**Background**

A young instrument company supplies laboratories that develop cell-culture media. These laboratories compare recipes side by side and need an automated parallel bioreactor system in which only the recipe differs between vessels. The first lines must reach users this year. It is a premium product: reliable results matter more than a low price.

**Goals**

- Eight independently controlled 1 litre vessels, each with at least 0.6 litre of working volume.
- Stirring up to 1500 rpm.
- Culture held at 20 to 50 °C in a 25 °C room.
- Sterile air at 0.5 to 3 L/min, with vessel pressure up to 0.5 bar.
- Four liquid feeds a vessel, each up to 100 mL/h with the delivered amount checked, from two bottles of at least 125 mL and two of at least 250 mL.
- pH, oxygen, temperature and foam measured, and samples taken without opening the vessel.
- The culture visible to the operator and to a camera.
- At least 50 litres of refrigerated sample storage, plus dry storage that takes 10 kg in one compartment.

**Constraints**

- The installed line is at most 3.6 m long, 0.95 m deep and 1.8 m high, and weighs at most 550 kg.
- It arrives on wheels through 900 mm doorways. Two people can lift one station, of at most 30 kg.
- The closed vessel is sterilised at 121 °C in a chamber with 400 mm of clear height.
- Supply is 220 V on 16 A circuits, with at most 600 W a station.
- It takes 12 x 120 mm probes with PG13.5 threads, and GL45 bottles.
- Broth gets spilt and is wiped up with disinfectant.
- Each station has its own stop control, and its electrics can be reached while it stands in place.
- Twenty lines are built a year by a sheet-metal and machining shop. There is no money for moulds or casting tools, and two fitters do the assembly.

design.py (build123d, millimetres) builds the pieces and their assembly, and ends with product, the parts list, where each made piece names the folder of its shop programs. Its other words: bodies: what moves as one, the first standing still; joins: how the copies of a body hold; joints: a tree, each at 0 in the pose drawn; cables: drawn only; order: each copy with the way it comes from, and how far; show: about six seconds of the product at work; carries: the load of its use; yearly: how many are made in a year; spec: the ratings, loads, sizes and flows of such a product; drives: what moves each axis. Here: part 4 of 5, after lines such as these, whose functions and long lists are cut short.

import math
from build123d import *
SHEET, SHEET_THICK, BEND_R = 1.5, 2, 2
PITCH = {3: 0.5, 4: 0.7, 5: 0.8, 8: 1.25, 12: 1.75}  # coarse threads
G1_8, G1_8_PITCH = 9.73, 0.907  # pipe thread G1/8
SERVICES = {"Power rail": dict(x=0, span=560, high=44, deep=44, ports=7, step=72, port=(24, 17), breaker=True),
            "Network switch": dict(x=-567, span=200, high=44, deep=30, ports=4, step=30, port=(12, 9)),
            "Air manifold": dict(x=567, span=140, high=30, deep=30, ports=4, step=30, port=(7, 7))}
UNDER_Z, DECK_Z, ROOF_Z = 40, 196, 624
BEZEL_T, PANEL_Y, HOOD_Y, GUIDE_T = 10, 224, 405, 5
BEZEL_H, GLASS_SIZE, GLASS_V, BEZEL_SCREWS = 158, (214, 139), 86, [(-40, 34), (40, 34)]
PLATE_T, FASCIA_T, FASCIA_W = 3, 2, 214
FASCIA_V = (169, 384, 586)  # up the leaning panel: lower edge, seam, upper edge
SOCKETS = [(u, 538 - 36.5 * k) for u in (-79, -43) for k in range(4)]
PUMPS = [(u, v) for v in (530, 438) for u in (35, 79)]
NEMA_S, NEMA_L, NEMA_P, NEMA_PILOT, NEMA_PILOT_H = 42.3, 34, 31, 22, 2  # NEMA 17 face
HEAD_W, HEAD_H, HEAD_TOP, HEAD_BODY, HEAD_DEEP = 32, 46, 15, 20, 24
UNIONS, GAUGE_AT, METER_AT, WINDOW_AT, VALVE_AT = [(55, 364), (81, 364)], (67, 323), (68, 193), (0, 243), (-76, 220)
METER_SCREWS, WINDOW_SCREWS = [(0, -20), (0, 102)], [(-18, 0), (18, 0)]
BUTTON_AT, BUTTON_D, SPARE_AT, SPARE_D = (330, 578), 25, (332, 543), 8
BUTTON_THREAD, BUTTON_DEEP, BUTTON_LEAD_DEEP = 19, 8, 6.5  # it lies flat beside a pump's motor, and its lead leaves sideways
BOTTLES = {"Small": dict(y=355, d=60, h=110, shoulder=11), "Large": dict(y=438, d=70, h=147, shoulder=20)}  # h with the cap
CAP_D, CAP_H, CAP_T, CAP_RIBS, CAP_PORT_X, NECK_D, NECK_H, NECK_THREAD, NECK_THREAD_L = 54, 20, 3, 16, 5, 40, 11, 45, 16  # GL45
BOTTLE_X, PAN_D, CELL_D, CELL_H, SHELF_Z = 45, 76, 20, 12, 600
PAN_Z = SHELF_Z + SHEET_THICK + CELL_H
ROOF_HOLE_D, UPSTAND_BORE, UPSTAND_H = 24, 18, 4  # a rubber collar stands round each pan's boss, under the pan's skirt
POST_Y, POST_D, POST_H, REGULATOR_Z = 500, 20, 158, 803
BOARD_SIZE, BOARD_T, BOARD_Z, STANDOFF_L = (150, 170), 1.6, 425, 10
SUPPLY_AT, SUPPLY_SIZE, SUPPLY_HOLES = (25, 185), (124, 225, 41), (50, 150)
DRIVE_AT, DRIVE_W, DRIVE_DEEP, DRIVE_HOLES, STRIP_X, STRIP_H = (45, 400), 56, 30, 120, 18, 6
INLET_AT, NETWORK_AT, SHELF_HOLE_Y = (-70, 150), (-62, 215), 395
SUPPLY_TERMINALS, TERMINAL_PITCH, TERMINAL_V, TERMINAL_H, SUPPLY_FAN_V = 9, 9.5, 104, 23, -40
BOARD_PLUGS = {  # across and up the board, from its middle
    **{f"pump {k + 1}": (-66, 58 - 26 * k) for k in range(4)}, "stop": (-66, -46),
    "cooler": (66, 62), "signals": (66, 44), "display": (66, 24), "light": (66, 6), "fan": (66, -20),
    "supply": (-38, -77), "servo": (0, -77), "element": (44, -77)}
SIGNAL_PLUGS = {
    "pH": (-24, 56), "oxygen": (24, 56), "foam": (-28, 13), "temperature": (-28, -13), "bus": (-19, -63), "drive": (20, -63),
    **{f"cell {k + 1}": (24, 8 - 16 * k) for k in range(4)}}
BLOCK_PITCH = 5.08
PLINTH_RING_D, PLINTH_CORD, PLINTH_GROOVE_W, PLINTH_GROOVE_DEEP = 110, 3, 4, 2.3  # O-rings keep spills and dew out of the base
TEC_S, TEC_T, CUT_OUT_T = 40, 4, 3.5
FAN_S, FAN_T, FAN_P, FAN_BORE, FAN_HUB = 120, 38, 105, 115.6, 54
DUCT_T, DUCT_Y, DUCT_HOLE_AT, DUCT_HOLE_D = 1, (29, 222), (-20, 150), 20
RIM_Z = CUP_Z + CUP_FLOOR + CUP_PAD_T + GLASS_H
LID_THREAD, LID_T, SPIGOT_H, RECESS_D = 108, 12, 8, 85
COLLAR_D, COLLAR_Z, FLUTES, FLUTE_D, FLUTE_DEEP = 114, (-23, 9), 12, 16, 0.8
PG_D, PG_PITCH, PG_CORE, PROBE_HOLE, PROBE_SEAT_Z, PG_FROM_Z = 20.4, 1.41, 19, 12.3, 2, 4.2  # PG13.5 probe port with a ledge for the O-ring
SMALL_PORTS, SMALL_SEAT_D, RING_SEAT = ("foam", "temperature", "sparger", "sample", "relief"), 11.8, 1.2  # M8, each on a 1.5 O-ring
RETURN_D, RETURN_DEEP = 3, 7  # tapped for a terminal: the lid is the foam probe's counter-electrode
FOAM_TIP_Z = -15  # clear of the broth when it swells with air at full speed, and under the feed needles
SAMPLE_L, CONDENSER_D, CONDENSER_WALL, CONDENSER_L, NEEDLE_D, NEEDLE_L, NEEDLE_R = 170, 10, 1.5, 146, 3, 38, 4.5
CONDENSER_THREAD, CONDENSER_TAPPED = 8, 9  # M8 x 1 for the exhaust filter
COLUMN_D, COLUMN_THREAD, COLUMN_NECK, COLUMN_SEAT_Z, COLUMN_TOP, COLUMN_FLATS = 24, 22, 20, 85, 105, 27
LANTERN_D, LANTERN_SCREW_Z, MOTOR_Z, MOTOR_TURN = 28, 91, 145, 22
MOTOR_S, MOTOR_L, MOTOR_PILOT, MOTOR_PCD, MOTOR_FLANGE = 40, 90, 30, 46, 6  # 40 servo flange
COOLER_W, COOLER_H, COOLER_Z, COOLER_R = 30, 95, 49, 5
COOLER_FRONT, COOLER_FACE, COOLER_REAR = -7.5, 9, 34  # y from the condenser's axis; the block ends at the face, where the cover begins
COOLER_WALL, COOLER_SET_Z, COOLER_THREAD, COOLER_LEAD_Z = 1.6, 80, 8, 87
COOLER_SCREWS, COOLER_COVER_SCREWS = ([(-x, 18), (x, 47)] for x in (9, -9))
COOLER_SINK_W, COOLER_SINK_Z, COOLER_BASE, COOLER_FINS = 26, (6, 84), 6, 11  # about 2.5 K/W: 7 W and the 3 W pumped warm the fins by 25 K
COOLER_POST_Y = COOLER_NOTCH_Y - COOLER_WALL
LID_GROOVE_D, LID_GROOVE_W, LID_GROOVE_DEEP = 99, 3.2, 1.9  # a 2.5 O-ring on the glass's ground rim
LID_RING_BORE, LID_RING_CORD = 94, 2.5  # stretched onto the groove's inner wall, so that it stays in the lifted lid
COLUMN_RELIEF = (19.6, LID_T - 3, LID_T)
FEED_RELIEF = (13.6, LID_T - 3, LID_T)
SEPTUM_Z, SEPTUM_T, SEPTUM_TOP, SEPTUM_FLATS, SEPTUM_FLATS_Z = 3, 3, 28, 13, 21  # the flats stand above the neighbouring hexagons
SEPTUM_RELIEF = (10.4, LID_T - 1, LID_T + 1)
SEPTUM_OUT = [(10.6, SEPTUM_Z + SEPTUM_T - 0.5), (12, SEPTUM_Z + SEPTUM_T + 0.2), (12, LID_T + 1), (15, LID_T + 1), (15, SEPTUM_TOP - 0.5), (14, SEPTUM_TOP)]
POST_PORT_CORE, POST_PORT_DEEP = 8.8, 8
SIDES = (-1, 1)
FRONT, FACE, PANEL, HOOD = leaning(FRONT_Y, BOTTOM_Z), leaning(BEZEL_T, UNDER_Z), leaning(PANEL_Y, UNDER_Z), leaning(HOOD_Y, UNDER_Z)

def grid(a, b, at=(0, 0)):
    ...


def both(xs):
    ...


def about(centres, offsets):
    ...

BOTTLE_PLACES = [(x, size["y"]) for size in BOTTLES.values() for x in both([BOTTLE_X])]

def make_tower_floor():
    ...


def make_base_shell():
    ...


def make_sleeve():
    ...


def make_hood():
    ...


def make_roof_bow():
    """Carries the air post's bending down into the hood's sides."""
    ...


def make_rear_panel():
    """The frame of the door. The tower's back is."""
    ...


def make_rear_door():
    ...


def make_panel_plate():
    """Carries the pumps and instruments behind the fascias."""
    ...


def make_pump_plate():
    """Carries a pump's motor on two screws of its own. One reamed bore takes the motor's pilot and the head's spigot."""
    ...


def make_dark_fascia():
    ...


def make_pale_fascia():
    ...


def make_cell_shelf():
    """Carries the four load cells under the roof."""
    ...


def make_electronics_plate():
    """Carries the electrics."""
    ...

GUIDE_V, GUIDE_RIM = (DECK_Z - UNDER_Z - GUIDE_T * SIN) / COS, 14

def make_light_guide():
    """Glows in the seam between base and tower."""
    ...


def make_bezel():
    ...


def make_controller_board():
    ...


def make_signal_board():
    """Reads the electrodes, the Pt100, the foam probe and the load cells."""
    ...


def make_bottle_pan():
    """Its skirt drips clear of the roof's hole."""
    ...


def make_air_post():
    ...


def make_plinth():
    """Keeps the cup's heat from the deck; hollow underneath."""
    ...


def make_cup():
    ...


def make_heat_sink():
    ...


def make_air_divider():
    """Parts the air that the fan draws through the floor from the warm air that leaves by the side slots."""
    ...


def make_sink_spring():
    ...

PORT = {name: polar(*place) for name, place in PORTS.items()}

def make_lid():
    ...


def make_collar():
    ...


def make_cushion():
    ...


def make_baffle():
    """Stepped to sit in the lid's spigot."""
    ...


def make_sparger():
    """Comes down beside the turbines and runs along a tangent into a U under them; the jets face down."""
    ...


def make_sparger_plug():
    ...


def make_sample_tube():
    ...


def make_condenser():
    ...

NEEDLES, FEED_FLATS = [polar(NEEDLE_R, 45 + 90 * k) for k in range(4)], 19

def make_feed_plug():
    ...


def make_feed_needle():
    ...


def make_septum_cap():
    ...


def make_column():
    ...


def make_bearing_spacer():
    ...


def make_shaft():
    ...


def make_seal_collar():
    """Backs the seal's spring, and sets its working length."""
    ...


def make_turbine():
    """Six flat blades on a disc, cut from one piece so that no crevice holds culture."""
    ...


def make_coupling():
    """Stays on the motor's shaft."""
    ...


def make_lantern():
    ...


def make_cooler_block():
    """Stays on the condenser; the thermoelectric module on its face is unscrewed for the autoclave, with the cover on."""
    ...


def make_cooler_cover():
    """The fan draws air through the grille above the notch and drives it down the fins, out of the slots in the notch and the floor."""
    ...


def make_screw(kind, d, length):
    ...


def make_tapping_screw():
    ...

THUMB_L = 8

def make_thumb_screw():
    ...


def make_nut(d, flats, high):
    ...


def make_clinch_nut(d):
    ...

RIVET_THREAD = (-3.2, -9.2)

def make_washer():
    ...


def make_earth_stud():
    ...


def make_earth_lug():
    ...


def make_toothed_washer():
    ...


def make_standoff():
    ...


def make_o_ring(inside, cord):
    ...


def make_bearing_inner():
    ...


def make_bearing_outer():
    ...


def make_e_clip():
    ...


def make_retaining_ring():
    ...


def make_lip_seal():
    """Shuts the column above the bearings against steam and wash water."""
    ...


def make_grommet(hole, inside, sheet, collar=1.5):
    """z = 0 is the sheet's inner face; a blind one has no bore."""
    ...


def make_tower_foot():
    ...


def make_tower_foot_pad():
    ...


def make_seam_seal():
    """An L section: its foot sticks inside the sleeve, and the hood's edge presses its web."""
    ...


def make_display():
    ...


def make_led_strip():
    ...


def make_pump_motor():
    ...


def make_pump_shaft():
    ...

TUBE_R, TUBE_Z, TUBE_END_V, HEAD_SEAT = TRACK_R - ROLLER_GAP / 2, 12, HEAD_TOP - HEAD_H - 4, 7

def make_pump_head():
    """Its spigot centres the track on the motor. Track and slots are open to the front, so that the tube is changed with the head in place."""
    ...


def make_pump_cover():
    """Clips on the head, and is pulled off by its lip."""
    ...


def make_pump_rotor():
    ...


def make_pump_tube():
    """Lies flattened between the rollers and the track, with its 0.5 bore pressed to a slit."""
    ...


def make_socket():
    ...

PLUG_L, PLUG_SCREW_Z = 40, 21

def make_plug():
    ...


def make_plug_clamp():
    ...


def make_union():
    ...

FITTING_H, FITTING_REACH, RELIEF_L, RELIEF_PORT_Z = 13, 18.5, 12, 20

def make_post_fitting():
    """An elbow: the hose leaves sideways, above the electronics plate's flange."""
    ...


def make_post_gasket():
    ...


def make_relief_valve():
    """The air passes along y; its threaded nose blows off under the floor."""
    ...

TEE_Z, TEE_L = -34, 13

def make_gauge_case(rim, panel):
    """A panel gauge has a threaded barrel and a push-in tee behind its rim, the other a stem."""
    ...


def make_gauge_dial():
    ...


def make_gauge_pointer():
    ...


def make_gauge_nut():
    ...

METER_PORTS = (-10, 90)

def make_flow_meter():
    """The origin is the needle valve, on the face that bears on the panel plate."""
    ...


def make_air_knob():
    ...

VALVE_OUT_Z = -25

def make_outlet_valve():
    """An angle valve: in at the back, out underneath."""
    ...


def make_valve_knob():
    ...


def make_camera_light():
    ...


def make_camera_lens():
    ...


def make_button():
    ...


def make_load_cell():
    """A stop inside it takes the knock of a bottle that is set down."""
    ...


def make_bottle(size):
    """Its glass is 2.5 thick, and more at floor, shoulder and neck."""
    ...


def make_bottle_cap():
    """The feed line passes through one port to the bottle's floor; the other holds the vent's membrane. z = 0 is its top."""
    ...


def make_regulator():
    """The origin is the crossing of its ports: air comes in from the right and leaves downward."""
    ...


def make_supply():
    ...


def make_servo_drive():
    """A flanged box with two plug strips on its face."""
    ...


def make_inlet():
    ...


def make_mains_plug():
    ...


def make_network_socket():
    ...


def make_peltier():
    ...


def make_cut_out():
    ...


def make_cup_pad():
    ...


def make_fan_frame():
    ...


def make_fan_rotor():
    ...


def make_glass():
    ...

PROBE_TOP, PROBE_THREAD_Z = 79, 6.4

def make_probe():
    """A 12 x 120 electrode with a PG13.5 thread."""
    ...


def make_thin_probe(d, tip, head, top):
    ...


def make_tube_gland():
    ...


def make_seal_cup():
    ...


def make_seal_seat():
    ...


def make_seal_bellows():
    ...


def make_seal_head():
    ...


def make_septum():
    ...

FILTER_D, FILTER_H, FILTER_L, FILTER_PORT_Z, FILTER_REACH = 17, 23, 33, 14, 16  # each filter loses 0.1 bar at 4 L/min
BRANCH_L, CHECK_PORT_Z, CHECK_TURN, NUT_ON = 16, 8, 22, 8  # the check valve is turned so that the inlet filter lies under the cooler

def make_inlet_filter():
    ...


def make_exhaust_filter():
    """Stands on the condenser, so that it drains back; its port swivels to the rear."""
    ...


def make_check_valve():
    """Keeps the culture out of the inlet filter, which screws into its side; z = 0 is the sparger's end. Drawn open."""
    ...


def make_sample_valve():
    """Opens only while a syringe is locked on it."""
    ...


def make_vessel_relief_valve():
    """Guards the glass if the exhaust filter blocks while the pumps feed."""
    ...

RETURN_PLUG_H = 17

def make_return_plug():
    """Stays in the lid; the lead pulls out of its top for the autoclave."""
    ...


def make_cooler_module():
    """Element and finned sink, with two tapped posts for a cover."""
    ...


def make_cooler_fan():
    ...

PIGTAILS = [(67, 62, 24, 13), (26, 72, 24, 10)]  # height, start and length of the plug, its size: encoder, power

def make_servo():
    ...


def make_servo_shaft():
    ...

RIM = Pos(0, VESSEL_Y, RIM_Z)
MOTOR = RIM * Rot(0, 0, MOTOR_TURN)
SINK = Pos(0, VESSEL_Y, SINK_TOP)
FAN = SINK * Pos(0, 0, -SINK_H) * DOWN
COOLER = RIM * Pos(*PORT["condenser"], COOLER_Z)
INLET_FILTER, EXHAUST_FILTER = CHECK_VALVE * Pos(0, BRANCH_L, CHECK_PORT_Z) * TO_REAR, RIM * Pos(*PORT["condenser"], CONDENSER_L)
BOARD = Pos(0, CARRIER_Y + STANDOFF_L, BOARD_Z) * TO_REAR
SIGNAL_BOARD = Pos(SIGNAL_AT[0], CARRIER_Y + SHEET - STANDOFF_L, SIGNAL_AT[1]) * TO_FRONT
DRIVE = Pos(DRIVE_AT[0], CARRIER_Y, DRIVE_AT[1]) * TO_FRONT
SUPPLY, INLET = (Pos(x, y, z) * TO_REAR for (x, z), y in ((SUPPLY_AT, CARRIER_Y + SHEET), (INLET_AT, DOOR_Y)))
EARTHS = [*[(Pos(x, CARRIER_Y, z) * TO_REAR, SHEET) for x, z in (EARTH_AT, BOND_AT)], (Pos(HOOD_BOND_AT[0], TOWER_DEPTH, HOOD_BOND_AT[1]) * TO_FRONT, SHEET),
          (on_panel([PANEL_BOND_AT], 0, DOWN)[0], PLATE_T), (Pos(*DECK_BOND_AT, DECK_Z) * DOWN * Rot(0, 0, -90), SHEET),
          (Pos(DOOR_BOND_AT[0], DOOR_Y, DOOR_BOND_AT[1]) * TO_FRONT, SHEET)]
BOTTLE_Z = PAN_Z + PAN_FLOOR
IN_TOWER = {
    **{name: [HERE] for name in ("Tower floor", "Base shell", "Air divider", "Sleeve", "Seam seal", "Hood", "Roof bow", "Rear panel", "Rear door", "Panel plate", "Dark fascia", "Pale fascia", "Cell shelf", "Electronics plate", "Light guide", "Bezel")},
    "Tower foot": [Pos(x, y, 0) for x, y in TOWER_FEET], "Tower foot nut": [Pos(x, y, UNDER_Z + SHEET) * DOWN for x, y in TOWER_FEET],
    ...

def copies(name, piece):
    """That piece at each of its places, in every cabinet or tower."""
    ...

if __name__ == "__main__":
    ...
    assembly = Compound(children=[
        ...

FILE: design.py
        *copies("Bonding washer", make_toothed_washer()),  # Bonding washer
        *copies("Bonding nut", make_nut(4, 7, 3.2)),  # Bonding nut
        *copies("Tower floor", make_tower_floor()),  # Tower floor
        *copies("Tower foot", make_tower_foot()),  # Tower foot
        *copies("Tower foot nut", make_nut(8, 13, 4)),  # Tower foot nut
        *copies("Tower foot pad", make_tower_foot_pad()),  # Tower foot pad
        *copies("Base shell", make_base_shell()),  # Base shell
        *copies("Sleeve", make_sleeve()),  # Sleeve
        *copies("Seam seal", make_seam_seal()),  # Seam seal
        *copies("Hood", make_hood()),  # Hood
        *copies("Roof bow", make_roof_bow()),  # Roof bow
        *copies("Rear panel", make_rear_panel()),  # Rear panel
        *copies("Rear door", make_rear_door()),  # Rear door
        *copies("Door nut", make_clinch_nut(3)),  # Door nut
        *copies("Door screw", make_screw("ISO7380", 3, 6)),  # Door screw
        *copies("Cover screw", make_screw("ISO7380", 3, 6)),  # Cover screw
        *copies("Panel plate", make_panel_plate()),  # Panel plate
        *copies("Cell shelf", make_cell_shelf()),  # Cell shelf
        *copies("Dark fascia", make_dark_fascia()),  # Dark fascia
        *copies("Pale fascia", make_pale_fascia()),  # Pale fascia
        *copies("Light guide", make_light_guide()),  # Light guide
        *copies("LED strip", make_led_strip()),  # LED strip
        *copies("Bezel", make_bezel()),  # Bezel
        *copies("Bezel screw", make_tapping_screw()),  # Bezel screw
        *copies("Display", make_display()),  # Display
        *copies("Pump motor", make_pump_motor()),  # Pump motor
        *copies("Pump shaft", make_pump_shaft()),  # Pump shaft
        *copies("Pump plate", make_pump_plate()),  # Pump plate
        *copies("Pump motor screw", make_screw("ISO10642", 3, 8)),  # Pump motor screw
        *copies("Pump plate screw", make_screw("ISO10642", 3, 8)),  # Pump plate screw
        *copies("Panel screw", make_screw("ISO10642", 3, 10)),  # Panel screw
        *copies("Pump head", make_pump_head()),  # Pump head
        *copies("Pump rotor", make_pump_rotor()),  # Pump rotor
        *copies("Pump tube", make_pump_tube()),  # Pump tube
        *copies("Pump cover", make_pump_cover()),  # Pump cover
        *copies("Pump head screw", make_screw("ISO4762", 3, 16)),  # Pump head screw
        *copies("Socket", make_socket()),  # Socket
        *copies("Plug", make_plug()),  # Plug
        *copies("Plug clamp", make_plug_clamp()),  # Plug clamp
        *copies("Nut M16", make_nut(16, 19, 2.5)),  # Nut M16
        *copies("Nut M12", make_nut(12, 15, 2.5)),  # Nut M12
        *copies("Union", make_union()),  # Union
        *copies("Outlet valve", make_outlet_valve()),  # Outlet valve
        *copies("Valve knob", make_valve_knob()),  # Valve knob
        *copies("Panel gauge", make_gauge_case(46, panel=True)),  # Panel gauge
        *copies("Regulator gauge", make_gauge_case(39, panel=False)),  # Regulator gauge
        *copies("Gauge dial", make_gauge_dial()),  # Gauge dial
        *copies("Gauge pointer", make_gauge_pointer()),  # Gauge pointer
        *copies("Gauge nut", make_gauge_nut()),  # Gauge nut
        *copies("Flow meter", make_flow_meter()),  # Flow meter
        *copies("Air knob", make_air_knob()),  # Air knob
        *copies("Camera light", make_camera_light()),  # Camera light
        *copies("Camera lens", make_camera_lens()),  # Camera lens
        *copies("Button", make_button()),  # Button
        *copies("Button nut", make_nut(BUTTON_THREAD, 22, 3)),  # Button nut
        *copies("Load cell", make_load_cell()),  # Load cell
        *copies("Cell nut", make_clinch_nut(4)),  # Cell nut
        *copies("Blind grommet", make_grommet(SPARE_D, 0, SHEET)),  # Blind grommet
        *copies("Roof grommet", make_grommet(ROOF_HOLE_D, UPSTAND_BORE, SHEET, UPSTAND_H)),  # Roof grommet
        *copies("Bottle pan", make_bottle_pan()),  # Bottle pan
        *copies("Small bottle", make_bottle("Small")),  # Small bottle
        *copies("Large bottle", make_bottle("Large")),  # Large bottle
        *copies("Bottle cap", make_bottle_cap()),  # Bottle cap
        *copies("Air post", make_air_post()),  # Air post
        *copies("Post fitting", make_post_fitting()),  # Post fitting
        *copies("Post gasket", make_post_gasket()),  # Post gasket
        *copies("Relief valve", make_relief_valve()),  # Relief valve
        *copies("Regulator", make_regulator()),  # Regulator
        *copies("Electronics plate", make_electronics_plate()),  # Electronics plate
        *copies("Plate foot screw", make_screw("ISO7380", 3, 8)),  # Plate foot screw
        *copies("Plate screw", make_screw("ISO7380", 3, 6)),  # Plate screw
        *copies("Sheet nut", make_clinch_nut(3)),  # Sheet nut
        *copies("Standoff", make_standoff()),  # Standoff
        *copies("Controller board", make_controller_board()),  # Controller board
        *copies("Board screw", make_screw("ISO7380", 3, 6)),  # Board screw
        *copies("Power supply", make_supply()),  # Power supply
        *copies("Supply screw", make_screw("ISO7380", 4, 5)),  # Supply screw
        *copies("Earth stud", make_earth_stud()),  # Earth stud
        *copies("Earth lug", make_earth_lug()),  # Earth lug
        *copies("Earth washer", make_toothed_washer()),  # Earth washer
        *copies("Earth nut", make_nut(4, 7, 3.2)),  # Earth nut
        *copies("Signal standoff", make_standoff()),  # Signal standoff
        *copies("Signal board", make_signal_board()),  # Signal board
        *copies("Signal screw", make_screw("ISO7380", 3, 6)),  # Signal screw
        *copies("Servo drive", make_servo_drive()),  # Servo drive
        *copies("Drive screw", make_screw("ISO7380", 3, 6)),  # Drive screw
        *copies("Mains inlet", make_inlet()),  # Mains inlet
        *copies("Mains plug", make_mains_plug()),  # Mains plug
        *copies("Network socket", make_network_socket()),  # Network socket
        *copies("Network nut", make_nut(20, 24, 3)),  # Network nut
        *copies("Plinth", make_plinth()),  # Plinth
        *copies("Plinth O-ring", make_o_ring(PLINTH_RING_D - PLINTH_CORD, PLINTH_CORD)),  # Plinth O-ring
        *copies("Cup", make_cup()),  # Cup
        *copies("Cup pad", make_cup_pad()),  # Cup pad
        *copies("Cup screw", make_screw("ISO4762", 4, 25)),  # Cup screw
        *copies("Peltier element", make_peltier()),  # Peltier element
        *copies("Heat sink", make_heat_sink()),  # Heat sink
        *copies("Thermal cut-out", make_cut_out()),  # Thermal cut-out
        *copies("Sink spring", make_sink_spring()),  # Sink spring
        *copies("Sink washer", make_washer()),  # Sink washer
        *copies("Sink screw", make_screw("ISO4762", 4, 40)),  # Sink screw
        *copies("Air divider", make_air_divider()),  # Air divider
        *copies("Divider grommet", make_grommet(DUCT_HOLE_D, 15, DUCT_T)),  # Divider grommet
        *copies("Fan frame", make_fan_frame()),  # Fan frame
        *copies("Fan rotor", make_fan_rotor()),  # Fan rotor
        *copies("Fan screw", make_screw("ISO4762", 4, 45)),  # Fan screw
        *copies("Glass vessel", make_glass()),  # Glass vessel
        *copies("Lid", make_lid()),  # Lid
        *copies("Collar", make_collar()),  # Collar
        *copies("Cushion", make_cushion()),  # Cushion
        *copies("Lid O-ring", make_o_ring(LID_GROOVE_D - LID_GROOVE_W, LID_RING_CORD)),  # Lid O-ring
        *copies("Column O-ring", make_o_ring(21, 2)),  # Column O-ring
        *copies("Feed O-ring", make_o_ring(16, 1.5)),  # Feed O-ring
        *copies("Port O-ring", make_o_ring(8, 1.5)),  # Port O-ring
        *copies("Probe O-ring", make_o_ring(12, 2.5)),  # Probe O-ring
        *copies("Baffle", make_baffle()),  # Baffle
        *copies("Sparger", make_sparger()),  # Sparger
        *copies("Sparger plug", make_sparger_plug()),  # Sparger plug
        *copies("Sample tube", make_sample_tube()),  # Sample tube
        *copies("Condenser", make_condenser()),  # Condenser
        *copies("Tube gland", make_tube_gland()),  # Tube gland
        *copies("Sample valve", make_sample_valve()),  # Sample valve
        *copies("Check valve", make_check_valve()),  # Check valve
        *copies("Vessel relief valve", make_vessel_relief_valve()),  # Vessel relief valve
        *copies("Return plug", make_return_plug()),  # Return plug
        *copies("Inlet filter", make_inlet_filter()),  # Inlet filter
        *copies("Exhaust filter", make_exhaust_filter()),  # Exhaust filter
        *copies("Feed plug", make_feed_plug()),  # Feed plug
        *copies("Feed needle", make_feed_needle()),  # Feed needle
        *copies("Septum", make_septum()),  # Septum
        *copies("Septum cap", make_septum_cap()),  # Septum cap
        *copies("pH probe", make_probe()),  # pH probe
        *copies("Oxygen probe", make_probe()),  # Oxygen probe
        *copies("Foam probe", make_thin_probe(2, FOAM_TIP_Z, 10, 27)),  # Foam probe
        *copies("Temperature probe", make_thin_probe(3, -105, 10, 26)),  # Temperature probe
        *copies("Cooler block", make_cooler_block()),  # Cooler block
        *copies("Cooler module", make_cooler_module()),  # Cooler module
        *copies("Cooler fan", make_cooler_fan()),  # Cooler fan
        *copies("Cooler screw", make_screw("ISO7380", 3, 12)),  # Cooler screw
        *copies("Cooler cover", make_cooler_cover()),  # Cooler cover
        *copies("Cooler cover screw", make_screw("ISO7380", 3, 6)),  # Cooler cover screw
        *copies("Cooler set screw", make_screw("ISO4026", 4, 8)),  # Cooler set screw
        *copies("Column", make_column()),  # Column
        *copies("Shaft", make_shaft()),  # Shaft
        *copies("Bearing inner ring", make_bearing_inner()),  # Bearing inner ring
        *copies("Bearing outer ring", make_bearing_outer()),  # Bearing outer ring
        *copies("Bearing spacer", make_bearing_spacer()),  # Bearing spacer
        *copies("E-clip", make_e_clip()),  # E-clip
        *copies("Retaining ring", make_retaining_ring()),  # Retaining ring
        *copies("Lip seal", make_lip_seal()),  # Lip seal
        *copies("Seal cup", make_seal_cup()),  # Seal cup
        *copies("Seal bellows", make_seal_bellows()),  # Seal bellows
        *copies("Seal seat", make_seal_seat()),  # Seal seat
        *copies("Seal head", make_seal_head()),  # Seal head
        *copies("Seal collar", make_seal_collar()),  # Seal collar
        *copies("Turbine", make_turbine()),  # Turbine
        *copies("Hub screw", make_screw("ISO4026", 3, 3)),  # Hub screw
        *copies("Coupling", make_coupling()),  # Coupling
        *copies("Coupling screw", make_screw("ISO4026", 4, 5)),  # Coupling screw
        *copies("Lantern", make_lantern()),  # Lantern
        *copies("Thumb screw", make_thumb_screw()),  # Thumb screw
        *copies("Servo motor", make_servo()),  # Servo motor
        *copies("Servo shaft", make_servo_shaft()),  # Servo shaft
        *copies("Servo screw", make_screw("ISO4762", 4, 10)),  # Servo screw
    ])


# ================================================================ the product
S235, DC01, S316, A5052, A6061 = "mild steel S235", "steel DC01", "stainless steel 316", "aluminium 5052-H32", "aluminium 6061-T6"
WHITE, SATIN, GREY, BLUE, STEEL = "#f2f2f4 paint", "#dcdde0 paint", "#c3c4c8 paint", "#1f5fbf anodised aluminium", "stainless steel"
CASTOR, FOOT = "low swivel castor with brake, top plate 72 x 90, 75 x 30 nylon, 150 kg", "levelling foot M12 x 110, base 48, 450 kg"
SLIDE, FRIDGE = "partial-extension ball slide 35 x 450, opens 315, 20 kg, with hold-in detent", "compressor drawer refrigerator 28 L with runners and magnetic gasket, 230 V 60 W"
STEPPER, PUMP = "NEMA stepper motor 17, 42 x 34, D shaft 5, 0.26 N m, 1.3 A", "peristaltic pump head with clip-on cover and 22 spigot, six rollers, tube 0.5 x 2.5 with connectors for 2 x 3 lines"
SERVO, SEAL = "brushless servo motor 40 flange, 24 V 100 W, 0.32 N m, with encoder", "mechanical seal 8, carbon on ceramic, spring inside"
PLUG, GAUGE, VALVE = "coded circular cable plug M16, 8 contacts, 60 V 7 A", "back-entry pressure gauge 40, 0 to 1 bar", "panel needle valve M12x1 for 4 mm tube"
METER, CAMERA, FAN_UNIT = "float flow meter 0.4 to 4 L/min with needle valve", "USB camera with light panel, 5 V 2 W", "axial fan 120 x 120 x 38, ribbed frame, 24 V 7 W, 185 m3/h"
CHILLER = "thermoelectric cooler 24 V 7 W with sink, 25 mm fan 1 W, insulating screw bushes and 70 C cut-out"
FILTER = "autoclavable sterile air filter in a stainless housing, pleated PTFE 0.22 um, 12 cm2, 4 bar"
BEARING = "stainless ball bearing 688-2RS, 8 x 16 x 5, FKM seals, grease for the autoclave"


def thread(d, pitch, start, end, is_male=False):
    return {"male": is_male, "d": d, "pitch": pitch, "from": list(start), "to": list(end)}


def male(d, pitch, z0, z1):
    return [thread(d, pitch, (0, 0, z0), (0, 0, z1), True)]


def female(d, points, z0, z1, pitch=None):
    return [thread(d, pitch or PITCH[d], (*p, z0), (*p, z1)) for p in points]


def made(material, finish, threads=None):
    return {"material": material, "finish": finish, **({"threads": threads} if threads else {})}


def bought(name, finish, material, grams, threads=None):
    return {"bought": name, "grams": grams, **made(material, finish, threads)}


def screw(name):
    return {"bought": name, "finish": STEEL}


def o_ring(size):
    return {"bought": f"ORING {size}", "material": "silicone", "finish": "white rubber"}


def panel_nut(d, pitch, flats, high):
    return bought(f"thin panel nut M{d}x{pitch}, hexagon {flats}", "nickel", "brass", round(d * high / 20, 1), [thread(d, pitch, (0, 0, 0), (0, 0, high))])


def service(piece, name, finish, grams):
    return bought(name, finish, "aluminium", grams, female(4, [(u, 0) for u in both([SERVICES[piece]["span"] / 2])], 0, 8))


def bottle(size, holds, grams):
    top = BOTTLES[size]["h"] - CAP_T
    return bought(f"laboratory bottle {holds}, GL45", "clear", "glass", grams, male(NECK_THREAD, 4, top - NECK_THREAD_L, top))


LID_THREADS = (male(LID_THREAD, 1.5, 0, 9) + female(COLUMN_THREAD, [(0, 0)], 0, LID_T - 1.6, 1.5)
               + female(16, [PORT["feed"]], 0, LID_T - RING_SEAT, 1.5) + female(12, [PORT["septum"]], SEPTUM_Z + 2, LID_T, 1))

PIECES = {
    "Sill": made(S235, GREY),
    "Long rail": made(S235, GREY),
    "Front post": made(S235, GREY),
    "Rear post": made(S235, GREY),
    "Cross tube": made(S235, GREY),
    "Fridge bearer": made(S235, GREY),
    "Cabinet floor": made(DC01, GREY),
    "Left end panel": made(DC01, GREY),
    "Right end panel": made(DC01, GREY),
    "Rear band": made(DC01, GREY),
    "Castor plate": made(S235, "black paint"),
    "Sill bar": made(S235, "zinc steel"),
    "Castor bolt": screw("ISO4762 M8x20"),
    "Rivet nut": {**bought("blind rivet nut M4, reduced head, sheet 0.5-3, steel", "zinc steel", "steel", 1.1, female(4, [(0, 0)], *RIVET_THREAD)), "set": True},
    "Castor top": bought(CASTOR, "zinc steel", "steel", 230),
    "Castor fork": bought(CASTOR, "zinc steel", "steel", 240),
    "Castor wheel": bought(CASTOR, "black plastic", "PA6", 130),
    "Castor screw": screw("ISO7380 M8x12"),
    "Foot stud": bought(FOOT, "zinc steel", "steel", 120, male(12, 1.75, 22, 130)),
    "Foot pad": bought(FOOT, "black plastic", "PA6", 20),
    "Foot nut": {"bought": "ISO4032 M12"},
    "Front frame": made(DC01, "#b5202a paint"),
    "Front frame screw": screw("ISO7380 M4x12"),
    "Lower panel": made(DC01, WHITE),
    "Clinch nut": {"bought": "CLINCH M4"},
    "Sill screw": screw("ISO7380 M4x12"),
    "Lower panel screw": screw("ISO7380 M4x8"),
    "Worktop": made(DC01, WHITE),
    "Worktop rim": made(DC01, WHITE),
    "Worktop screw": screw("ISO7380 M4x6"),
    "Worktop rear screw": screw("ISO7380 M4x12"),
    "Guard rail": made(A5052, "black paint"),
    "Guard screw": screw("ISO7380 M4x10"),
    "Light bar": bought("LED light bar 1570 x 12 x 15, cyan, 24 V 12 W", "#55cfe0 plastic", "acrylic", 330),
    "Slide outer rail": bought(SLIDE, "zinc steel", "steel", 185),
    "Slide inner rail": bought(SLIDE, "zinc steel", "steel", 153),
    "Slide screw": screw("ISO7380 M4x12"),
    "Drawer screw": screw("ISO7380 M4x5"),
    "Drawer nut": {"bought": "CLINCH M4"},
    "Drawer box": made(DC01, WHITE),
    "Left front": made(DC01, WHITE),
    "Middle front": made(DC01, WHITE),
    "Right front": made(DC01, WHITE),
    "Fridge bracket": made(DC01, WHITE),
    "Fridge case": bought(FRIDGE, "dark grey paint", "steel and foam", 15000),
    "Fridge drawer": bought(FRIDGE, "white plastic", "ABS", 2500),
    "Fridge screw": screw("ISO7380 M4x12"),
    "Bracket screw": screw("ISO4762 M4x40"),
    "Service panel": made(DC01, GREY),
    "Power rail": service("Power rail", "power rail 230 V 16 A with inlet, switch and residual-current breaker, six outlets and one of 24 V", "black paint", 1100),
    "Network switch": service("Network switch", "five-port Ethernet hub 230 V 5 W", "dark grey paint", 400),
    "Air manifold": service("Air manifold", "push-in air manifold, inlet and four ports for 6 mm tube", "aluminium", 300),
    "Service unit screw": screw("ISO7380 M4x8"),
    "Grommet": bought("open grommet 40 x 32 for 1.5 mm sheet", "black rubber", "rubber", 5),
    "Rear cover": made(DC01, GREY),
    "Rear screw": screw("ISO7380 M4x12"),
    "Bonding stud": {"bought": "STUD M4x12"},
    "Bonding lug": bought("crimp ring terminal M4 for two wires", "tin", "copper", 1.2),
    "Bonding washer": bought("toothed lock washer 4.3 x 8", "zinc steel", "spring steel", 0.15),
    "Bonding nut": {"bought": "ISO4032 M4"},
    "Tower floor": made(S235, "zinc steel"),
    "Tower foot": bought("instrument levelling foot M8 x 35, base 37", "aluminium", "aluminium", 70, male(8, 1.25, 23, 58)),
    "Tower foot nut": {"bought": "ISO4035 M8", "finish": STEEL},
    "Tower foot pad": {"bought": "FOOT 30x2", "finish": "black rubber"},
    "Base shell": made(DC01, SATIN),
    "Sleeve": made(DC01, SATIN),
    "Seam seal": bought("self-adhesive L profile 11 x 3 of closed-cell EPDM foam", "light grey rubber", "foam", 10),
    "Hood": made(DC01, GREY),
    "Roof bow": made(S235, GREY),
    "Rear panel": made(DC01, GREY),
    "Rear door": made(DC01, GREY),
    "Door nut": {"bought": "CLINCH M3"},
    "Door screw": screw("ISO7380 M3x6"),
    "Cover screw": screw("ISO7380 M3x6"),
    "Panel plate": made(DC01, SATIN),
    "Cell shelf": made(DC01, SATIN),
    "Dark fascia": made(A5052, "#4a4b4e paint"),
    "Pale fascia": made(A5052, "#e2e3e6 paint"),
    "Light guide": made("acrylic", "#8fe3ea plastic"),
    "LED strip": bought("LED strip 24 V 2 W, 188 long, self-adhesive", "white plastic", "polyimide", 4),
    "Bezel": made("PA12", WHITE),
    "Bezel screw": screw("TAPPING 2.9x13"),
    "Display": bought("7 inch touch panel computer with cover glass 214 x 139, 24 V 6 W, Ethernet, USB, RS-485", "black plastic", "glass", 380),
    "Pump motor": bought(STEPPER, "black paint", "laminated steel", 215, female(3, grid(NEMA_P, NEMA_P), 0, -4.5)),
    "Pump shaft": bought(STEPPER, "ground steel", "stainless steel 303", 8),
    "Pump plate": made(DC01, "zinc steel"),
    "Pump motor screw": screw("ISO10642 M3x8"),
    "Pump plate screw": screw("ISO10642 M3x8"),
    "Panel screw": screw("ISO10642 M3x10"),
    "Pump head": bought(PUMP, "#2b2b2d plastic", "PPS", 28),
    "Pump rotor": bought(PUMP, "#b9babd plastic", "acetal (POM)", 8),
    "Pump tube": bought(PUMP, "clear", "silicone", 1),
    "Pump cover": bought(PUMP, "#2b2b2d plastic", "PC", 6),
    "Pump head screw": screw("ISO4762 M3x16"),
    "Socket": bought("coded circular panel socket M16, 8 pins, 60 V 7 A", "black plastic", "PA6", 12, male(16, 1, -13, 0) + male(16, 1, 3, 11)),
    "Plug": bought(PLUG, "black plastic", "PA6", 14, [thread(16, 1, (0, 0, 4), (0, 0, 11))]),
    "Plug clamp": bought(PLUG, "chrome", "brass", 6),
    "Nut M16": panel_nut(16, 1, 19, 2.5),
    "Nut M12": panel_nut(12, 1, 15, 2.5),
    "Union": bought("push-in bulkhead union M12x1 for 4 mm tube", "chrome", "brass", 14, male(12, 1, -20, 0)),
    "Outlet valve": bought(VALVE, "chrome", "stainless steel 316", 25, male(12, 1, -22, 0)),
    "Valve knob": bought(VALVE, "#1b2a80 plastic", "PA6", 5),
    "Panel gauge": bought(GAUGE, "chrome", "stainless steel 304", 60, male(40, 1, -24, 0)),
    "Regulator gauge": bought(GAUGE, "black paint", "steel", 45, male(G1_8, G1_8_PITCH, -18, -11)),
    "Gauge dial": bought(GAUGE, "white paint", "aluminium", 3),
    "Gauge pointer": bought(GAUGE, "red paint", "aluminium", 0.1),
    "Gauge nut": bought("ring nut M40x1 for a panel gauge", "nickel", "brass", 13, [thread(40, 1, (0, 0, 0), (0, 0, 4))]),
    "Flow meter": bought(METER, "clear", "acrylic", 95, female(3, METER_SCREWS, 0, -8)),
    "Air knob": bought(METER, "black plastic", "ABS", 10),
    "Camera light": bought(CAMERA, "#c9cacd plastic", "PC", 60, female(3, WINDOW_SCREWS, 0, -8)),
    "Camera lens": bought(CAMERA, "black plastic", "PC", 8),
    "Button": bought("lit latching low-profile stop button M19, head 25, 8 deep, side lead, normally closed, 24 V", "#8fc9cf plastic", "stainless steel 304", 14, male(BUTTON_THREAD, 1, -BUTTON_DEEP, 0)),
    "Button nut": panel_nut(BUTTON_THREAD, 1, 22, 3),
    "Load cell": bought("miniature load cell 2 kg with built-in overload stop, safe to 200 N, 20 x 12, M4 studs", "stainless steel", "stainless steel 304", 25, male(4, 0.7, -5, 0) + male(4, 0.7, CELL_H, CELL_H + 6)),
    "Cell nut": {"bought": "CLINCH M4"},
    "Blind grommet": bought("blind rubber grommet for an 8 mm hole, 1.5 mm panel", "black rubber", "rubber", 0.3),
    "Roof grommet": bought("open grommet 24 x 18 with a collar 4 high, for 1.5 mm sheet", "black rubber", "EPDM rubber", 3),
    "Bottle pan": made(A6061, "aluminium"),
    "Small bottle": bottle("Small", "150 mL", 135),
    "Large bottle": bottle("Large", "300 mL", 205),
    "Bottle cap": bought("GL45 screw cap with a 3 mm tube port and a 0.22 um vent", "#2a6fcc plastic", "PP", 14, [thread(NECK_THREAD, 4, (0, 0, -CAP_H), (0, 0, -CAP_T))]),
    "Air post": made("stainless steel 304", STEEL, male(16, 1, -10, -1.5) + male(16, 1, POST_H + 1.5, POST_H + 9) + female(G1_8, [(0, 0)], -10, POST_PORT_DEEP - 10, G1_8_PITCH)),
    "Post fitting": bought("push-in swivel elbow G1/8, 4 mm tube, 10 bar", "nickel", "brass", 12, male(G1_8, G1_8_PITCH, -6, 0)),
    "Post gasket": bought("flat gasket 14 x 8 x 1.2", "black rubber", "rubber NBR", 0.2),
    "Relief valve": bought("in-line relief valve, opens at 0.5 bar, 4 mm push-in ports, M12x1 nose", "aluminium", "aluminium", 30, male(12, 1, -10, 0)),
    "Regulator": bought("miniature air regulator, 0.1 to 1 bar", "black plastic", "zinc", 150, [thread(16, 1, (0, 0, -21), (0, 0, -11)), thread(G1_8, G1_8_PITCH, (0, -20, 0), (0, -12, 0))]),
    "Electronics plate": made("galvanised steel DX51D", "zinc steel"),
    "Plate foot screw": screw("ISO7380 M3x8"),
    "Plate screw": screw("ISO7380 M3x6"),
    "Sheet nut": {"bought": "CLINCH M3"},
    "Standoff": {"bought": "STANDOFF M3x10"},
    "Controller board": made("FR4", "green plastic"),
    "Board screw": screw("ISO7380 M3x6"),
    "Power supply": bought("enclosed power supply 220 V to 24 V 600 W, 25 A, 225 x 124 x 41, with fan and covered terminals, at least 87 % efficient", "aluminium", "aluminium", 980, female(4, grid(*SUPPLY_HOLES), 0, 4.5)),
    "Supply screw": screw("ISO7380 M4x5"),
    "Earth stud": {"bought": "STUD M4x12"},
    "Earth lug": bought("crimp ring terminal M4 for two wires", "tin", "copper", 1.2),
    "Earth washer": bought("toothed lock washer 4.3 x 8", "zinc steel", "spring steel", 0.15),
    "Earth nut": {"bought": "ISO4032 M4"},
    "Signal standoff": {"bought": "STANDOFF M3x10"},
    "Signal board": made("FR4", "green plastic"),
    "Signal screw": screw("ISO7380 M3x6"),
    "Servo drive": bought("DC servo drive 24 V, 7 A rated, 20 A peak, RS-485", "black paint", "aluminium", 230),
    "Drive screw": screw("ISO7380 M3x6"),
    "Mains inlet": bought("IEC appliance inlet with switch and fuse, C14, 10 A, snap-in", "black plastic", "PA6", 28),
    "Mains plug": bought("moulded C13 connector of a cord set, 10 A", "black plastic", "PVC", 24),
    "Network socket": bought("RJ45 feed-through socket M20", "black plastic", "PA6", 15, male(20, 1.5, -20, 0)),
    "Network nut": panel_nut(20, 1.5, 24, 3),
    "Plinth": made("PA12", "#c9ccd2 paint"),
    "Plinth O-ring": o_ring("107x3"),
    "Cup": made(A6061, "#c4c7cd paint"),
    "Cup pad": bought("heat-conducting pad 76 x 1, 3 W/m K, adhesive on one side and dry on the other", "grey rubber", "silicone", 12),
    "Cup screw": screw("ISO4762 M4x25"),
    "Peltier element": bought("thermoelectric element 40 x 40 x 4, 24 V 6 A", "white plastic", "alumina", 25),
    "Heat sink": made("aluminium 6063-T6", "aluminium"),
    "Thermal cut-out": bought("bimetal thermal cut-out 75 C, opens when hot, 10 A", "white plastic", "ceramic", 3),
    "Sink spring": made("spring steel", "zinc steel"),
    "Sink washer": {"bought": "ISO7089 M4", "finish": STEEL},
    "Sink screw": screw("ISO4762 M4x40"),
    "Air divider": made(A5052, "aluminium"),
    "Divider grommet": bought("open grommet 20 x 15 for 1 mm sheet", "black rubber", "rubber", 1.2),
    "Fan frame": bought(FAN_UNIT, "black plastic", "PBT-GF30", 180),
    "Fan rotor": bought(FAN_UNIT, "dark grey plastic", "PBT-GF30", 124),
    "Fan screw": screw("ISO4762 M4x45"),
    "Glass vessel": bought("borosilicate culture vessel 1 L, 100 x 157, with flange, outside ground and polished to 100 +0/-0.2", "clear", "glass", 440),
    "Lid": made(S316, STEEL, LID_THREADS),
    "Collar": made(A6061, BLUE, [thread(LID_THREAD, 1.5, (0, 0, -3), (0, 0, COLLAR_Z[1]))]),
    "Cushion": made("PTFE", "white plastic"),
    "Lid O-ring": o_ring(f"{LID_RING_BORE}x{LID_RING_CORD}"),
    "Column O-ring": o_ring("21x2"),
    "Feed O-ring": o_ring("16x1.5"),
    "Port O-ring": o_ring("8x1.5"),
    "Probe O-ring": o_ring("12x2.5"),
    "Baffle": made(S316, STEEL),
    "Sparger": made(S316, STEEL),
    "Sparger plug": made(S316, STEEL),
    "Sample tube": made(S316, STEEL),
    "Condenser": made(S316, STEEL),
    "Tube gland": bought("compression gland M8 for 4 mm tube", STEEL, S316, 6, male(8, 1.25, 3, LID_T)),
    "Sample valve": bought("self-sealing swabbable luer sampling valve, autoclavable, with compression nut for 4 mm tube", STEEL, S316, 9),
    "Check valve": bought("angle non-return valve, opens at 0.02 bar, compression nut for 4 mm tube, port G1/8", STEEL, S316, 24,
                          [thread(G1_8, G1_8_PITCH, (0, BRANCH_L - 7, CHECK_PORT_Z), (0, BRANCH_L, CHECK_PORT_Z))]),
    "Vessel relief valve": bought("autoclavable relief valve M8, opens at 0.5 bar", STEEL, S316, 14, male(8, 1.25, 3, LID_T)),
    "Return plug": bought("screw-in terminal M3 with a 2 mm socket and its plug", STEEL, "stainless steel 303", 3, male(RETURN_D, 0.5, -5, 0)),
    "Inlet filter": bought(f"{FILTER}, G1/8 and push-in 4 mm", STEEL, S316, 22, male(G1_8, G1_8_PITCH, -6, 0)),
    "Exhaust filter": bought(f"{FILTER}, M8x1 with PTFE thread seal and push-in swivel port 4 mm", STEEL, S316, 22, male(CONDENSER_THREAD, 1, -6, 0)),
    "Feed plug": made(S316, STEEL, male(16, 1.5, 1, FEED_RELIEF[1])),
    "Feed needle": made(S316, STEEL),
    "Septum": bought("silicone septum 11 x 3", "white plastic", "silicone", 0.3),
    "Septum cap": made(S316, STEEL, male(12, 1, SEPTUM_OUT[0][1], SEPTUM_RELIEF[1])),
    "pH probe": bought("sterilisable pH electrode 12 x 120, PG13.5", STEEL, "glass", 60, male(PG_D, PG_PITCH, PROBE_THREAD_Z, LID_T)),
    "Oxygen probe": bought("polarographic oxygen electrode 12 x 120, PG13.5", STEEL, S316, 110, male(PG_D, PG_PITCH, PROBE_THREAD_Z, LID_T)),
    "Foam probe": bought("conductivity foam probe M8", "#b5202a plastic", "PTFE", 6, male(8, 1.25, 3, LID_T)),
    "Temperature probe": bought("Pt100 probe 3 x 110, M8", STEEL, S316, 14, male(8, 1.25, 3, LID_T)),
    "Cooler block": made(A6061, BLUE),
    "Cooler module": bought(CHILLER, "aluminium", "aluminium", 44, [thread(3, PITCH[3], (-u, COOLER_POST_Y, z), (-u, COOLER_POST_Y - 7, z)) for u, z in COOLER_COVER_SCREWS]),
    "Cooler fan": bought(CHILLER, "black plastic", "PBT-GF30", 5),
    "Cooler screw": screw("ISO7380 M3x12"),
    "Cooler cover": made("PA12", "#1f5fbf paint"),
    "Cooler cover screw": screw("ISO7380 M3x6"),
    "Cooler set screw": screw("ISO4026 M4x8"),
    "Column": made(S316, STEEL, male(COLUMN_THREAD, 1.5, 1, COLUMN_RELIEF[1])),
    "Shaft": made(S316, STEEL),
    "Bearing inner ring": bought(BEARING, STEEL, "stainless steel 440C", 1.4),
    "Bearing outer ring": bought(BEARING, STEEL, "stainless steel 440C", 2.6),
    "Bearing spacer": made(S316, STEEL),
    "E-clip": {"bought": "DIN6799 6", "finish": STEEL, "flexible": True},
    "Retaining ring": {**bought("internal circlip without lugs for a 16 bore", STEEL, "stainless spring steel 301", 0.4), "flexible": True},
    "Lip seal": bought("rotary shaft seal 8 x 16 x 5, type A, FKM, stainless spring", "black rubber", "FKM rubber", 1.5),
    "Seal cup": bought(SEAL, "black rubber", "EPDM rubber", 0.2),
    "Seal bellows": bought(SEAL, "black rubber", "EPDM rubber", 0.4),
    "Seal seat": bought(SEAL, "white plastic", "ceramic", 2),
    "Seal head": bought(SEAL, STEEL, S316, 8),
    "Seal collar": made(S316, STEEL),
    "Turbine": made(S316, STEEL),
    "Hub screw": screw("ISO4026 M3x3"),
    "Coupling": made(A6061, "aluminium"),
    "Coupling screw": screw("ISO4026 M4x5"),
    "Lantern": made(A6061, "aluminium"),
    "Thumb screw": bought("knurled thumb screw M4 x 10 with dog point, low, head 16 x 3.5", STEEL, "stainless steel 303", 6, male(4, 0.7, -THUMB_L, 0)),
    "Servo motor": bought(SERVO, "black paint", "aluminium", 465),
    "Servo shaft": bought(SERVO, "ground steel", "steel", 33),
    "Servo screw": screw("ISO4762 M4x10"),
}
for piece_name, piece in PIECES.items():
    if "bought" not in piece:
        piece["folder"] = piece_name.lower().replace(" ", "_")

UP, BELOW, AHEAD, BEHIND, LEFT, RIGHT = (0, 0, 1), (0, 0, -1), (0, -1, 0), (0, 1, 0), (-1, 0, 0), (1, 0, 0)
OUTWARD, INWARD = tuple(PANEL.z_dir), tuple(-PANEL.z_dir)
bodies, joins, joints, drives, order, cables = {"frame": []}, [], [], [], [], []


# Supply rails of a cabinet
#   220 V 16 A   building -> power rail with its breaker -> a three-core cord to each tower (600 W), the refrigerator and the hub
#   24 V 0.5 A   power rail -> light bar
#   earth        power rail -> studs on the service panel, the frame's floor and the worktop
# Supply rails of a tower
#   220 V 3 A    inlet with switch and fuse -> power supply; earth -> its own stud on the electronics plate -> power supply
#                a second stud there -> studs on the hood, the door, the sleeve and the base shell
#   24 V 25 A    power supply -> controller board -> 2 A resettable fuse -> display, signal board, fan, light guide, exhaust cooler; each board makes its own 5 V
#   24 V drives  the same, behind relay K1, which the stop button or the watchdog drops; fuses of 10 A for the stirrer, 5 A for the element and 3 A for the pumps
#                all loads together take 11 A, and 21 A with the stirrer's peak
# Drivers and inputs
#   stirrer motor, 5 A, 15 A peak   two 2.5 mm2 wires -> servo drive -> socket 6, two contacts a phase -> motor lead; its encoder: socket 5 -> servo drive
#   four pump motors, 1.3 A         an A4988 each on the board -> four-core leads
#   thermoelectric element, 4 A     step-down stage with choke and shunt, and reversing relay K2, on the board -> cut-out on the cup -> cut-out on the sink -> element
#   fan, light, exhaust cooler      a MOSFET each on the board -> two-core leads, the cooler's through socket 7
#   pH, oxygen, foam, Pt100         sockets 2, 3, 4 and 8 -> signal board, as are the four load cells; the electrodes' amplifiers there are isolated from earth
#                                   the foam circuit returns by a plug in the lid; socket 1 is spare
#   stop button                     four-core lead (contact and lamp) -> coil of K1
#   display                         master of the RS-485 bus to both boards and the servo drive; Ethernet to the rear socket, USB to the camera
# Air: manifold -> regulator -> post -> relief valve -> flow meter -> left union -> filter -> non-return valve -> sparger;
#      condenser -> filter -> right union -> gauge -> outlet valve -> out under the floor. The lid has a relief valve of its own.
# Service loops let the base, the electronics plate, the hood and the door each stand clear of the tower with their leads on.
# Feed: a 2 x 3 silicone line from the bottle's floor -> pump -> a second line
CABLE_BEND, SIDE_GAP, BOARD_LANE = 3.3, 98, 496
LEAD, WIRE, HOSE = "black rubber", "grey rubber", "clear"


def rounded_run(corners, radius):
    """Points and headings along a cable that turns each corner on that radius."""
    corners = [Vector(c) for c in corners]
    ways = [(b - a).normalized() for a, b in zip(corners, corners[1:])]
    run = [(corners[0], ways[0])]
    for corner, before, after in zip(corners[1:], ways, ways[1:]):
        half = math.radians(before.get_angle(after)) / 2
        middle = corner + (after - before).normalized() * radius * (1 / math.cos(half) - 1)
        run += [(corner - before * radius * math.tan(half), before), (middle, (before + after).normalized()), (corner + after * radius * math.tan(half), after)]
    return run + [(corners[-1], ways[-1])]

def square(start, *moves):
    """Corners of a run that moves along one axis at a time: "x", 20, "z", 300."""
    corners = [tuple(start)]
    for axis, to in zip(moves[::2], moves[1::2]):
        corners.append(tuple(to if name == axis else v for name, v in zip("xyz", corners[-1])))
    return corners


def at(place, *local):
    return tuple((place * Pos(*local)).position)


def through_panel(uv, *depths):
    return [at(PANEL.location, *uv, n) for n in depths]


def meet(first, second, order):
    """Two runs, each from its own end, joined by square moves in that order of axes."""
    target = dict(zip("xyz", second[-1]))
    return first[:-1] + square(first[-1], *[v for axis in order for v in (axis, target[axis])]) + second[-2::-1]


def bight(first, second, low):
    """Two runs, each from its own end, joined by a service loop that hangs down to that height."""
    return [*first, (*first[-1][:2], low), (*second[-1][:2], low), *second[::-1]]


def from_board(name, lane_y, rise=0):
    """Out of a plug on the board, round the electronics plate's edge, and forward."""
    start = at(BOARD, BOARD_PLUGS[name][0], BOARD_PLUGS[name][1] + rise, BOARD_T)
    return square(start, "y", BOARD_LANE, "x", math.copysign(SIDE_GAP, start[0]), "y", lane_y)


def block_pole(name, k, poles=2):
    u, v = BOARD_PLUGS[name]
    return at(BOARD, u + (k - (poles - 1) / 2) * BLOCK_PITCH, v - 5, BOARD_T + 4)


def terminal(k):
    return at(SUPPLY, (k - (SUPPLY_TERMINALS - 1) / 2) * TERMINAL_PITCH, TERMINAL_V + 3, TERMINAL_H + 3)


def from_drive(side, rise, lane_y):
    return square(at(DRIVE, side * STRIP_X, rise, DRIVE_DEEP + STRIP_H), "y", lane_y)


def from_signals(name, lane_y):
    return square(at(SIGNAL_BOARD, *SIGNAL_PLUGS[name], BOARD_T), "y", lane_y)


def to_plug(k, reach):
    return through_panel(SOCKETS[k], FASCIA_T + PLUG_L - 6, FASCIA_T + PLUG_L + reach)


def to_socket(k, reach):
    return through_panel(SOCKETS[k], FASCIA_T - 20, FASCIA_T - 20 - reach)


def on_lid(name, z, offset=(0, 0)):
    return at(RIM, *about([PORT[name]], [offset])[0], z)


def vessel_leads():
    runs = []
    for (z, start, length, _), k, d, lane in zip(PIGTAILS, (4, 5), (3.5, 4.5), (215, 216)):
        end, out = (at(MOTOR, start + length + reach, 0, MOTOR_Z + z) for reach in (0, 13))
        plug = to_plug(k, 22)
        runs.append((d, LEAD, end, out, (out[0], lane, out[2]), (plug[1][0], lane, plug[1][2] + 3), plug[0]))
    module, plug = square(at(COOLER, 0, COOLER_FACE + COOLER_BASE / 2, COOLER_SINK_Z[1] - 6), "z", RIM_Z + COOLER_Z + COOLER_LEAD_Z, "y", 205), to_plug(6, 14)
    runs.append((2.5, LEAD, *module, (plug[1][0], 214, plug[1][2] + 2), plug[0]))
    for name, top, k, d in (("pH", PROBE_TOP, 1, 3), ("oxygen", PROBE_TOP, 2, 3), ("foam", 27, 3, 2), ("return", LID_T + RETURN_PLUG_H, 3, 1.5), ("temperature", 26, 7, 2.5)):
        head, plug = on_lid(name, top), to_plug(k, 45)
        up = (*head[:2], plug[1][2])
        runs.append((d, LEAD, head, up, *[(head[0] - MOTOR_S, head[1] + 20, plug[1][2])] * (name == "pH"), *plug[::-1]))
    return runs


def process_tubes():
    runs = []
    caps = IN_TOWER["Bottle cap"]
    for k, (pump, cap, needle) in enumerate(zip(PUMPS, (caps[2], caps[3], caps[0], caps[1]), (NEEDLES[1], NEEDLES[0], NEEDLES[2], NEEDLES[3]))):
        (u, v), n, sign = pump, FASCIA_T + TUBE_Z, -SIDES[k % 2]
        lane, proud = u + sign * (HEAD_W / 2 + 4), n + 19 + 4 * (k // 2)
        ends = [[at(PANEL.location, u + s * TUBE_R, v + TUBE_END_V - drop, n) for drop in (0, 11)] for s in (sign, -sign)]
        port, crest = at(cap, sign * CAP_PORT_X, 0, 0), at(PANEL.location, lane, FASCIA_V[2] + 12 - 4 * (k // 2), proud)
        alley = square((-sign * 3, BOTTLES["Small"]["y"] - PAN_D / 2 - 12, ROOF_Z + 12 - 4 * (k // 2)), "y", port[1], "z", port[2] + 11, "x", port[0], "z", BOTTLE_Z + 8)
        loop = [at(PANEL.location, lane, v + TUBE_END_V - 11, proud), crest, *alley]
        runs.append((3, HOSE, *ends[0], *loop))
        tip = on_lid("feed", NEEDLE_L - SPIGOT_H, needle)
        out = at(PANEL.location, u - sign * TUBE_R, v + TUBE_END_V - 11, n + 30)
        runs.append((3, HOSE, *ends[1], out, (*tip[:2], tip[2] + 30 + 4 * (3 - k)), tip))
    inlet, exhaust = [at(INLET_FILTER, 0, 0, FILTER_L + reach) for reach in (0, 14)], at(EXHAUST_FILTER, 0, FILTER_REACH, FILTER_PORT_Z)
    left, right = (through_panel(union, FASCIA_T + 9, FASCIA_T + 45) for union in UNIONS)
    runs.append((4, HOSE, *inlet, *left[::-1]))
    runs.append((4, HOSE, *square(exhaust, "y", 225, "x", 104, "z", right[1][2] + 35), *right[::-1]))
    meter = [about([METER_AT], [(0, v)])[0] for v in METER_PORTS]
    relief = [at(IN_TOWER["Relief valve"][0], 0, y, RELIEF_PORT_Z) for y in both([RELIEF_L])]
    post = at(IN_TOWER["Post fitting"][0], FITTING_REACH, 0, FITTING_H)
    runs.append((4, HOSE, *square(post, "x", SIDE_GAP + 2, "z", relief[1][2], "y", 380, "x", relief[1][0], "y", relief[1][1])))
    rise = through_panel(meter[0], -60, -PLATE_T - 22)
    runs.append((4, HOSE, *square(relief[0], "y", rise[0][1]), *rise))
    runs.append((4, HOSE, *through_panel(meter[1], -PLATE_T - 22, -62), *through_panel(UNIONS[0], -62, FASCIA_T - 20)))
    (u, v), n = GAUGE_AT, FASCIA_T + TEE_Z
    tee = [at(PANEL.location, u + du, v, n) for du in (TEE_L, TEE_L + 20, -TEE_L, -TEE_L - 70)]
    runs.append((4, HOSE, *through_panel(UNIONS[1], FASCIA_T - 20, -62), at(PANEL.location, u + TEE_L + 20, v, -62), tee[1], tee[0]))
    runs.append((4, HOSE, tee[2], tee[3], *through_panel(VALVE_AT, -60, FASCIA_T - 30)))
    vent = [at(PANEL.location, VALVE_AT[0], VALVE_AT[1] - drop, FASCIA_T + VALVE_OUT_Z) for drop in (5.5, 40)]
    runs.append((4, HOSE, *vent, *square((-45, 291, 150), "z", UNDER_Z - 1)))
    return runs


def lug_of(studs, k, side):
    """One of the two places for a wire in that earth stud's lug."""
    place, sheet = studs[k]
    return at(place, side, 15, sheet + 2)


def through_divider(across, up):
    return DUCT_HOLE_AT[0] + across, DUCT_Y[1], DUCT_HOLE_AT[1] + up


def tower_bonding():
    hood = square(lug_of(EARTHS, 2, -1), "z", 385, "y", 490, "z", 305) + square(lug_of(EARTHS, 1, -1), "z", 305)[::-1]
    door = meet(square(lug_of(EARTHS, 2, 1), "z", 470), square(lug_of(EARTHS, 5, 0), "z", 470), "")
    sleeve = [at(EARTHS[3][0], side, v, PLATE_T + 2) for side in SIDES for v in (15, 42)]
    plate = square(lug_of(EARTHS, 1, 1), "z", 278, "x", -SIDE_GAP - 5, "y", 440, "z", 110, "y", 320, "z", sleeve[1][2], "x", sleeve[1][0])
    x, _, z = through_divider(-3, 3)
    shell = square(lug_of(EARTHS, 4, 0), "x", x, "z", z, "y", 330, "z", 85, "y", 262)
    return [(2.5, "green rubber", *run) for run in (hood, door, plate + sleeve[1::-1], shell + sleeve[:1:-1])]


def tower_wiring():
    inlet = [at(INLET, u, v, -24) for u, v in ((7, 15), (-7, 15), (0, -15))]
    lug = [lug_of(EARTHS, 0, side) for side in SIDES]
    live, neutral, earth = terminal(8), terminal(7), terminal(6)
    runs = [(2.5, "brown rubber", *square(inlet[0], "y", live[1], "z", 88, "x", -42, "z", 306, "x", live[0], "z", live[2])),
            (2.5, "blue rubber", *square(inlet[1], "y", neutral[1], "z", 94, "x", -46, "z", 311, "x", neutral[0], "z", neutral[2])),
            (2.5, "green rubber", lug[1], (*lug[1][:2], 200), (inlet[2][0], 475, 200), (inlet[2][0], 475, inlet[2][2]), inlet[2]),
            (2.5, "green rubber", lug[0], (*lug[0][:2], 110), (-47, 462, 135), (-47, 462, 310), (*earth[:2], 310), earth)]
    for k, colour, end in ((0, "red rubber", terminal(0)), (1, LEAD, terminal(3))):
        pole = block_pole("supply", k)
        runs.append((3.5, colour, end, (*end[:2], end[2] + 14), (*pole[:2], pole[2] - 14), pole))
        servo = square(block_pole("servo", k), "z", 324 - 5 * k, "y", BOARD_LANE + 8, "x", SIDE_GAP - 2, "y", 395 - 5 * k)
        runs.append((3.5, colour, *meet(servo, from_drive(1, 8 * k - 35, 395 - 5 * k), "xz")))
    runs.append((3, WIRE, *meet(from_signals("drive", 405), from_drive(-1, -38, 405), "xz")))
    runs.append((3.5, WIRE, *meet(from_board("signals", 408), from_signals("bus", 408), "zx")))
    for k, (u, v) in enumerate(PUMPS):
        socket = [at(PANEL.location, u, v - NEMA_S / 2 - 5 - drop, n) for drop, n in ((0, -2 - NEMA_L), (18, -2 - NEMA_L), (18, -NEMA_L - 35))]
        runs.append((3.5, WIRE, *from_board(f"pump {k + 1}", 405), *socket[::-1]))
    stop = square(at(IN_TOWER["Button"][0], 0, BUTTON_THREAD / 2, -BUTTON_LEAD_DEEP), "y", 370, "x", 60, "y", 430)
    runs.append((3, WIRE, *meet(from_board("stop", 430), stop, "zx")))
    runs.append((2.5, WIRE, *from_board("cooler", 400), *to_socket(6, 40)[::-1]))
    for k, d, start in ((1, 3, from_signals("pH", 390)), (2, 3, from_signals("oxygen", 378)), (3, 2, from_signals("foam", 396)), (7, 2.5, from_signals("temperature", 402)),
                        (4, 3.5, from_drive(-1, 35, 386)), (5, 4.5, from_drive(-1, 10, 395))):
        runs.append((d, WIRE, *bight(start, to_socket(k, 35), 290 + 4 * k)))
    for k, (x, y) in enumerate(BOTTLE_PLACES):
        cell = square((x - math.copysign(CELL_D / 2, x), y, PAN_Z - 4), "x", math.copysign(4, x), "y", SHELF_HOLE_Y + math.copysign(4, y - SHELF_HOLE_Y))
        runs.append((2, WIRE, *bight(cell, from_signals(f"cell {k + 1}", 410 + 4 * k), 270 + 4 * k)))
    screen = [[at(FACE.location, u, GLASS_V - v, BEZEL_T - 12.5) for v in (35, 60)] for u in (-52, -34, 34)]
    runs.append((4, WIRE, *meet(from_board("display", 360), screen[0][:1] + square(screen[0][1], "y", 360), "zx")))
    network = square(at(IN_TOWER["Network socket"][0], 0, 0, -20), "y", 476, "z", 292, "x", -SIDE_GAP, "y", 335)
    runs.append((5, WIRE, *meet(network, screen[1][:1] + square(screen[1][1], "y", 335), "zx")))
    runs.append((3.5, WIRE, *meet(through_panel(WINDOW_AT, -PLATE_T - 18, -130), screen[2][:1] + square(screen[2][1], "y", at(PANEL.location, *WINDOW_AT, -130)[1]), "zx")))
    for side, colour in zip(SIDES, ("red rubber", LEAD)):
        strip = [at(PANEL.location, side * 1.25 - 70, GUIDE_V - GUIDE_RIM - drop, n) for drop, n in ((2, 2.5), (26, 2.5), (26, -40))]
        runs.append((1.5, colour, *from_board("light", 345, side * 1.25), *strip[::-1]))
        x, _, z = through_divider(side * 1.25, -4)
        fan = square(at(FAN, x, -FAN_S / 2, FAN_T - 4), "y", 205, "z", z, "y", 280, "z", 62, "y", 375 + side)
        runs.append((1.5, colour, *meet(from_board("fan", 375 + side, side * 1.25), fan, "zx")))
    element = [at(SINK, x, TEC_S / 2, TEC_T / 2) for x in both([16])]
    on_sink, on_cup = ([at(place, x, 4, TEC_T / 2) for x in both([6])] for place in IN_TOWER["Thermal cut-out"])
    runs.append((2, "red rubber", *square(element[1], "y", 172, "x", on_sink[0][0], "y", on_sink[0][1])))
    runs.append((2, "red rubber", *square(on_sink[1], "y", 140, "x", 76, "y", 72, "x", on_cup[1][0], "y", on_cup[1][1])))
    for k, colour, start in ((0, "red rubber", square(on_cup[0], "y", 72, "x", -70, "y", 202)), (1, LEAD, square(element[0], "y", 195))):
        x, _, z = through_divider(4 * k, 0)
        pole = square(block_pole("element", k), "z", 322 + 6 * k, "x", -SIDE_GAP, "y", 425 - 6 * k)
        start = start[:-1] + square(start[-1], "z", z, *("x", x) * (k == 0), "y", 295, "z", 70, "y", 425 - 6 * k)
        runs.append((2, colour, *meet(pole, start, "zx")))
    return runs
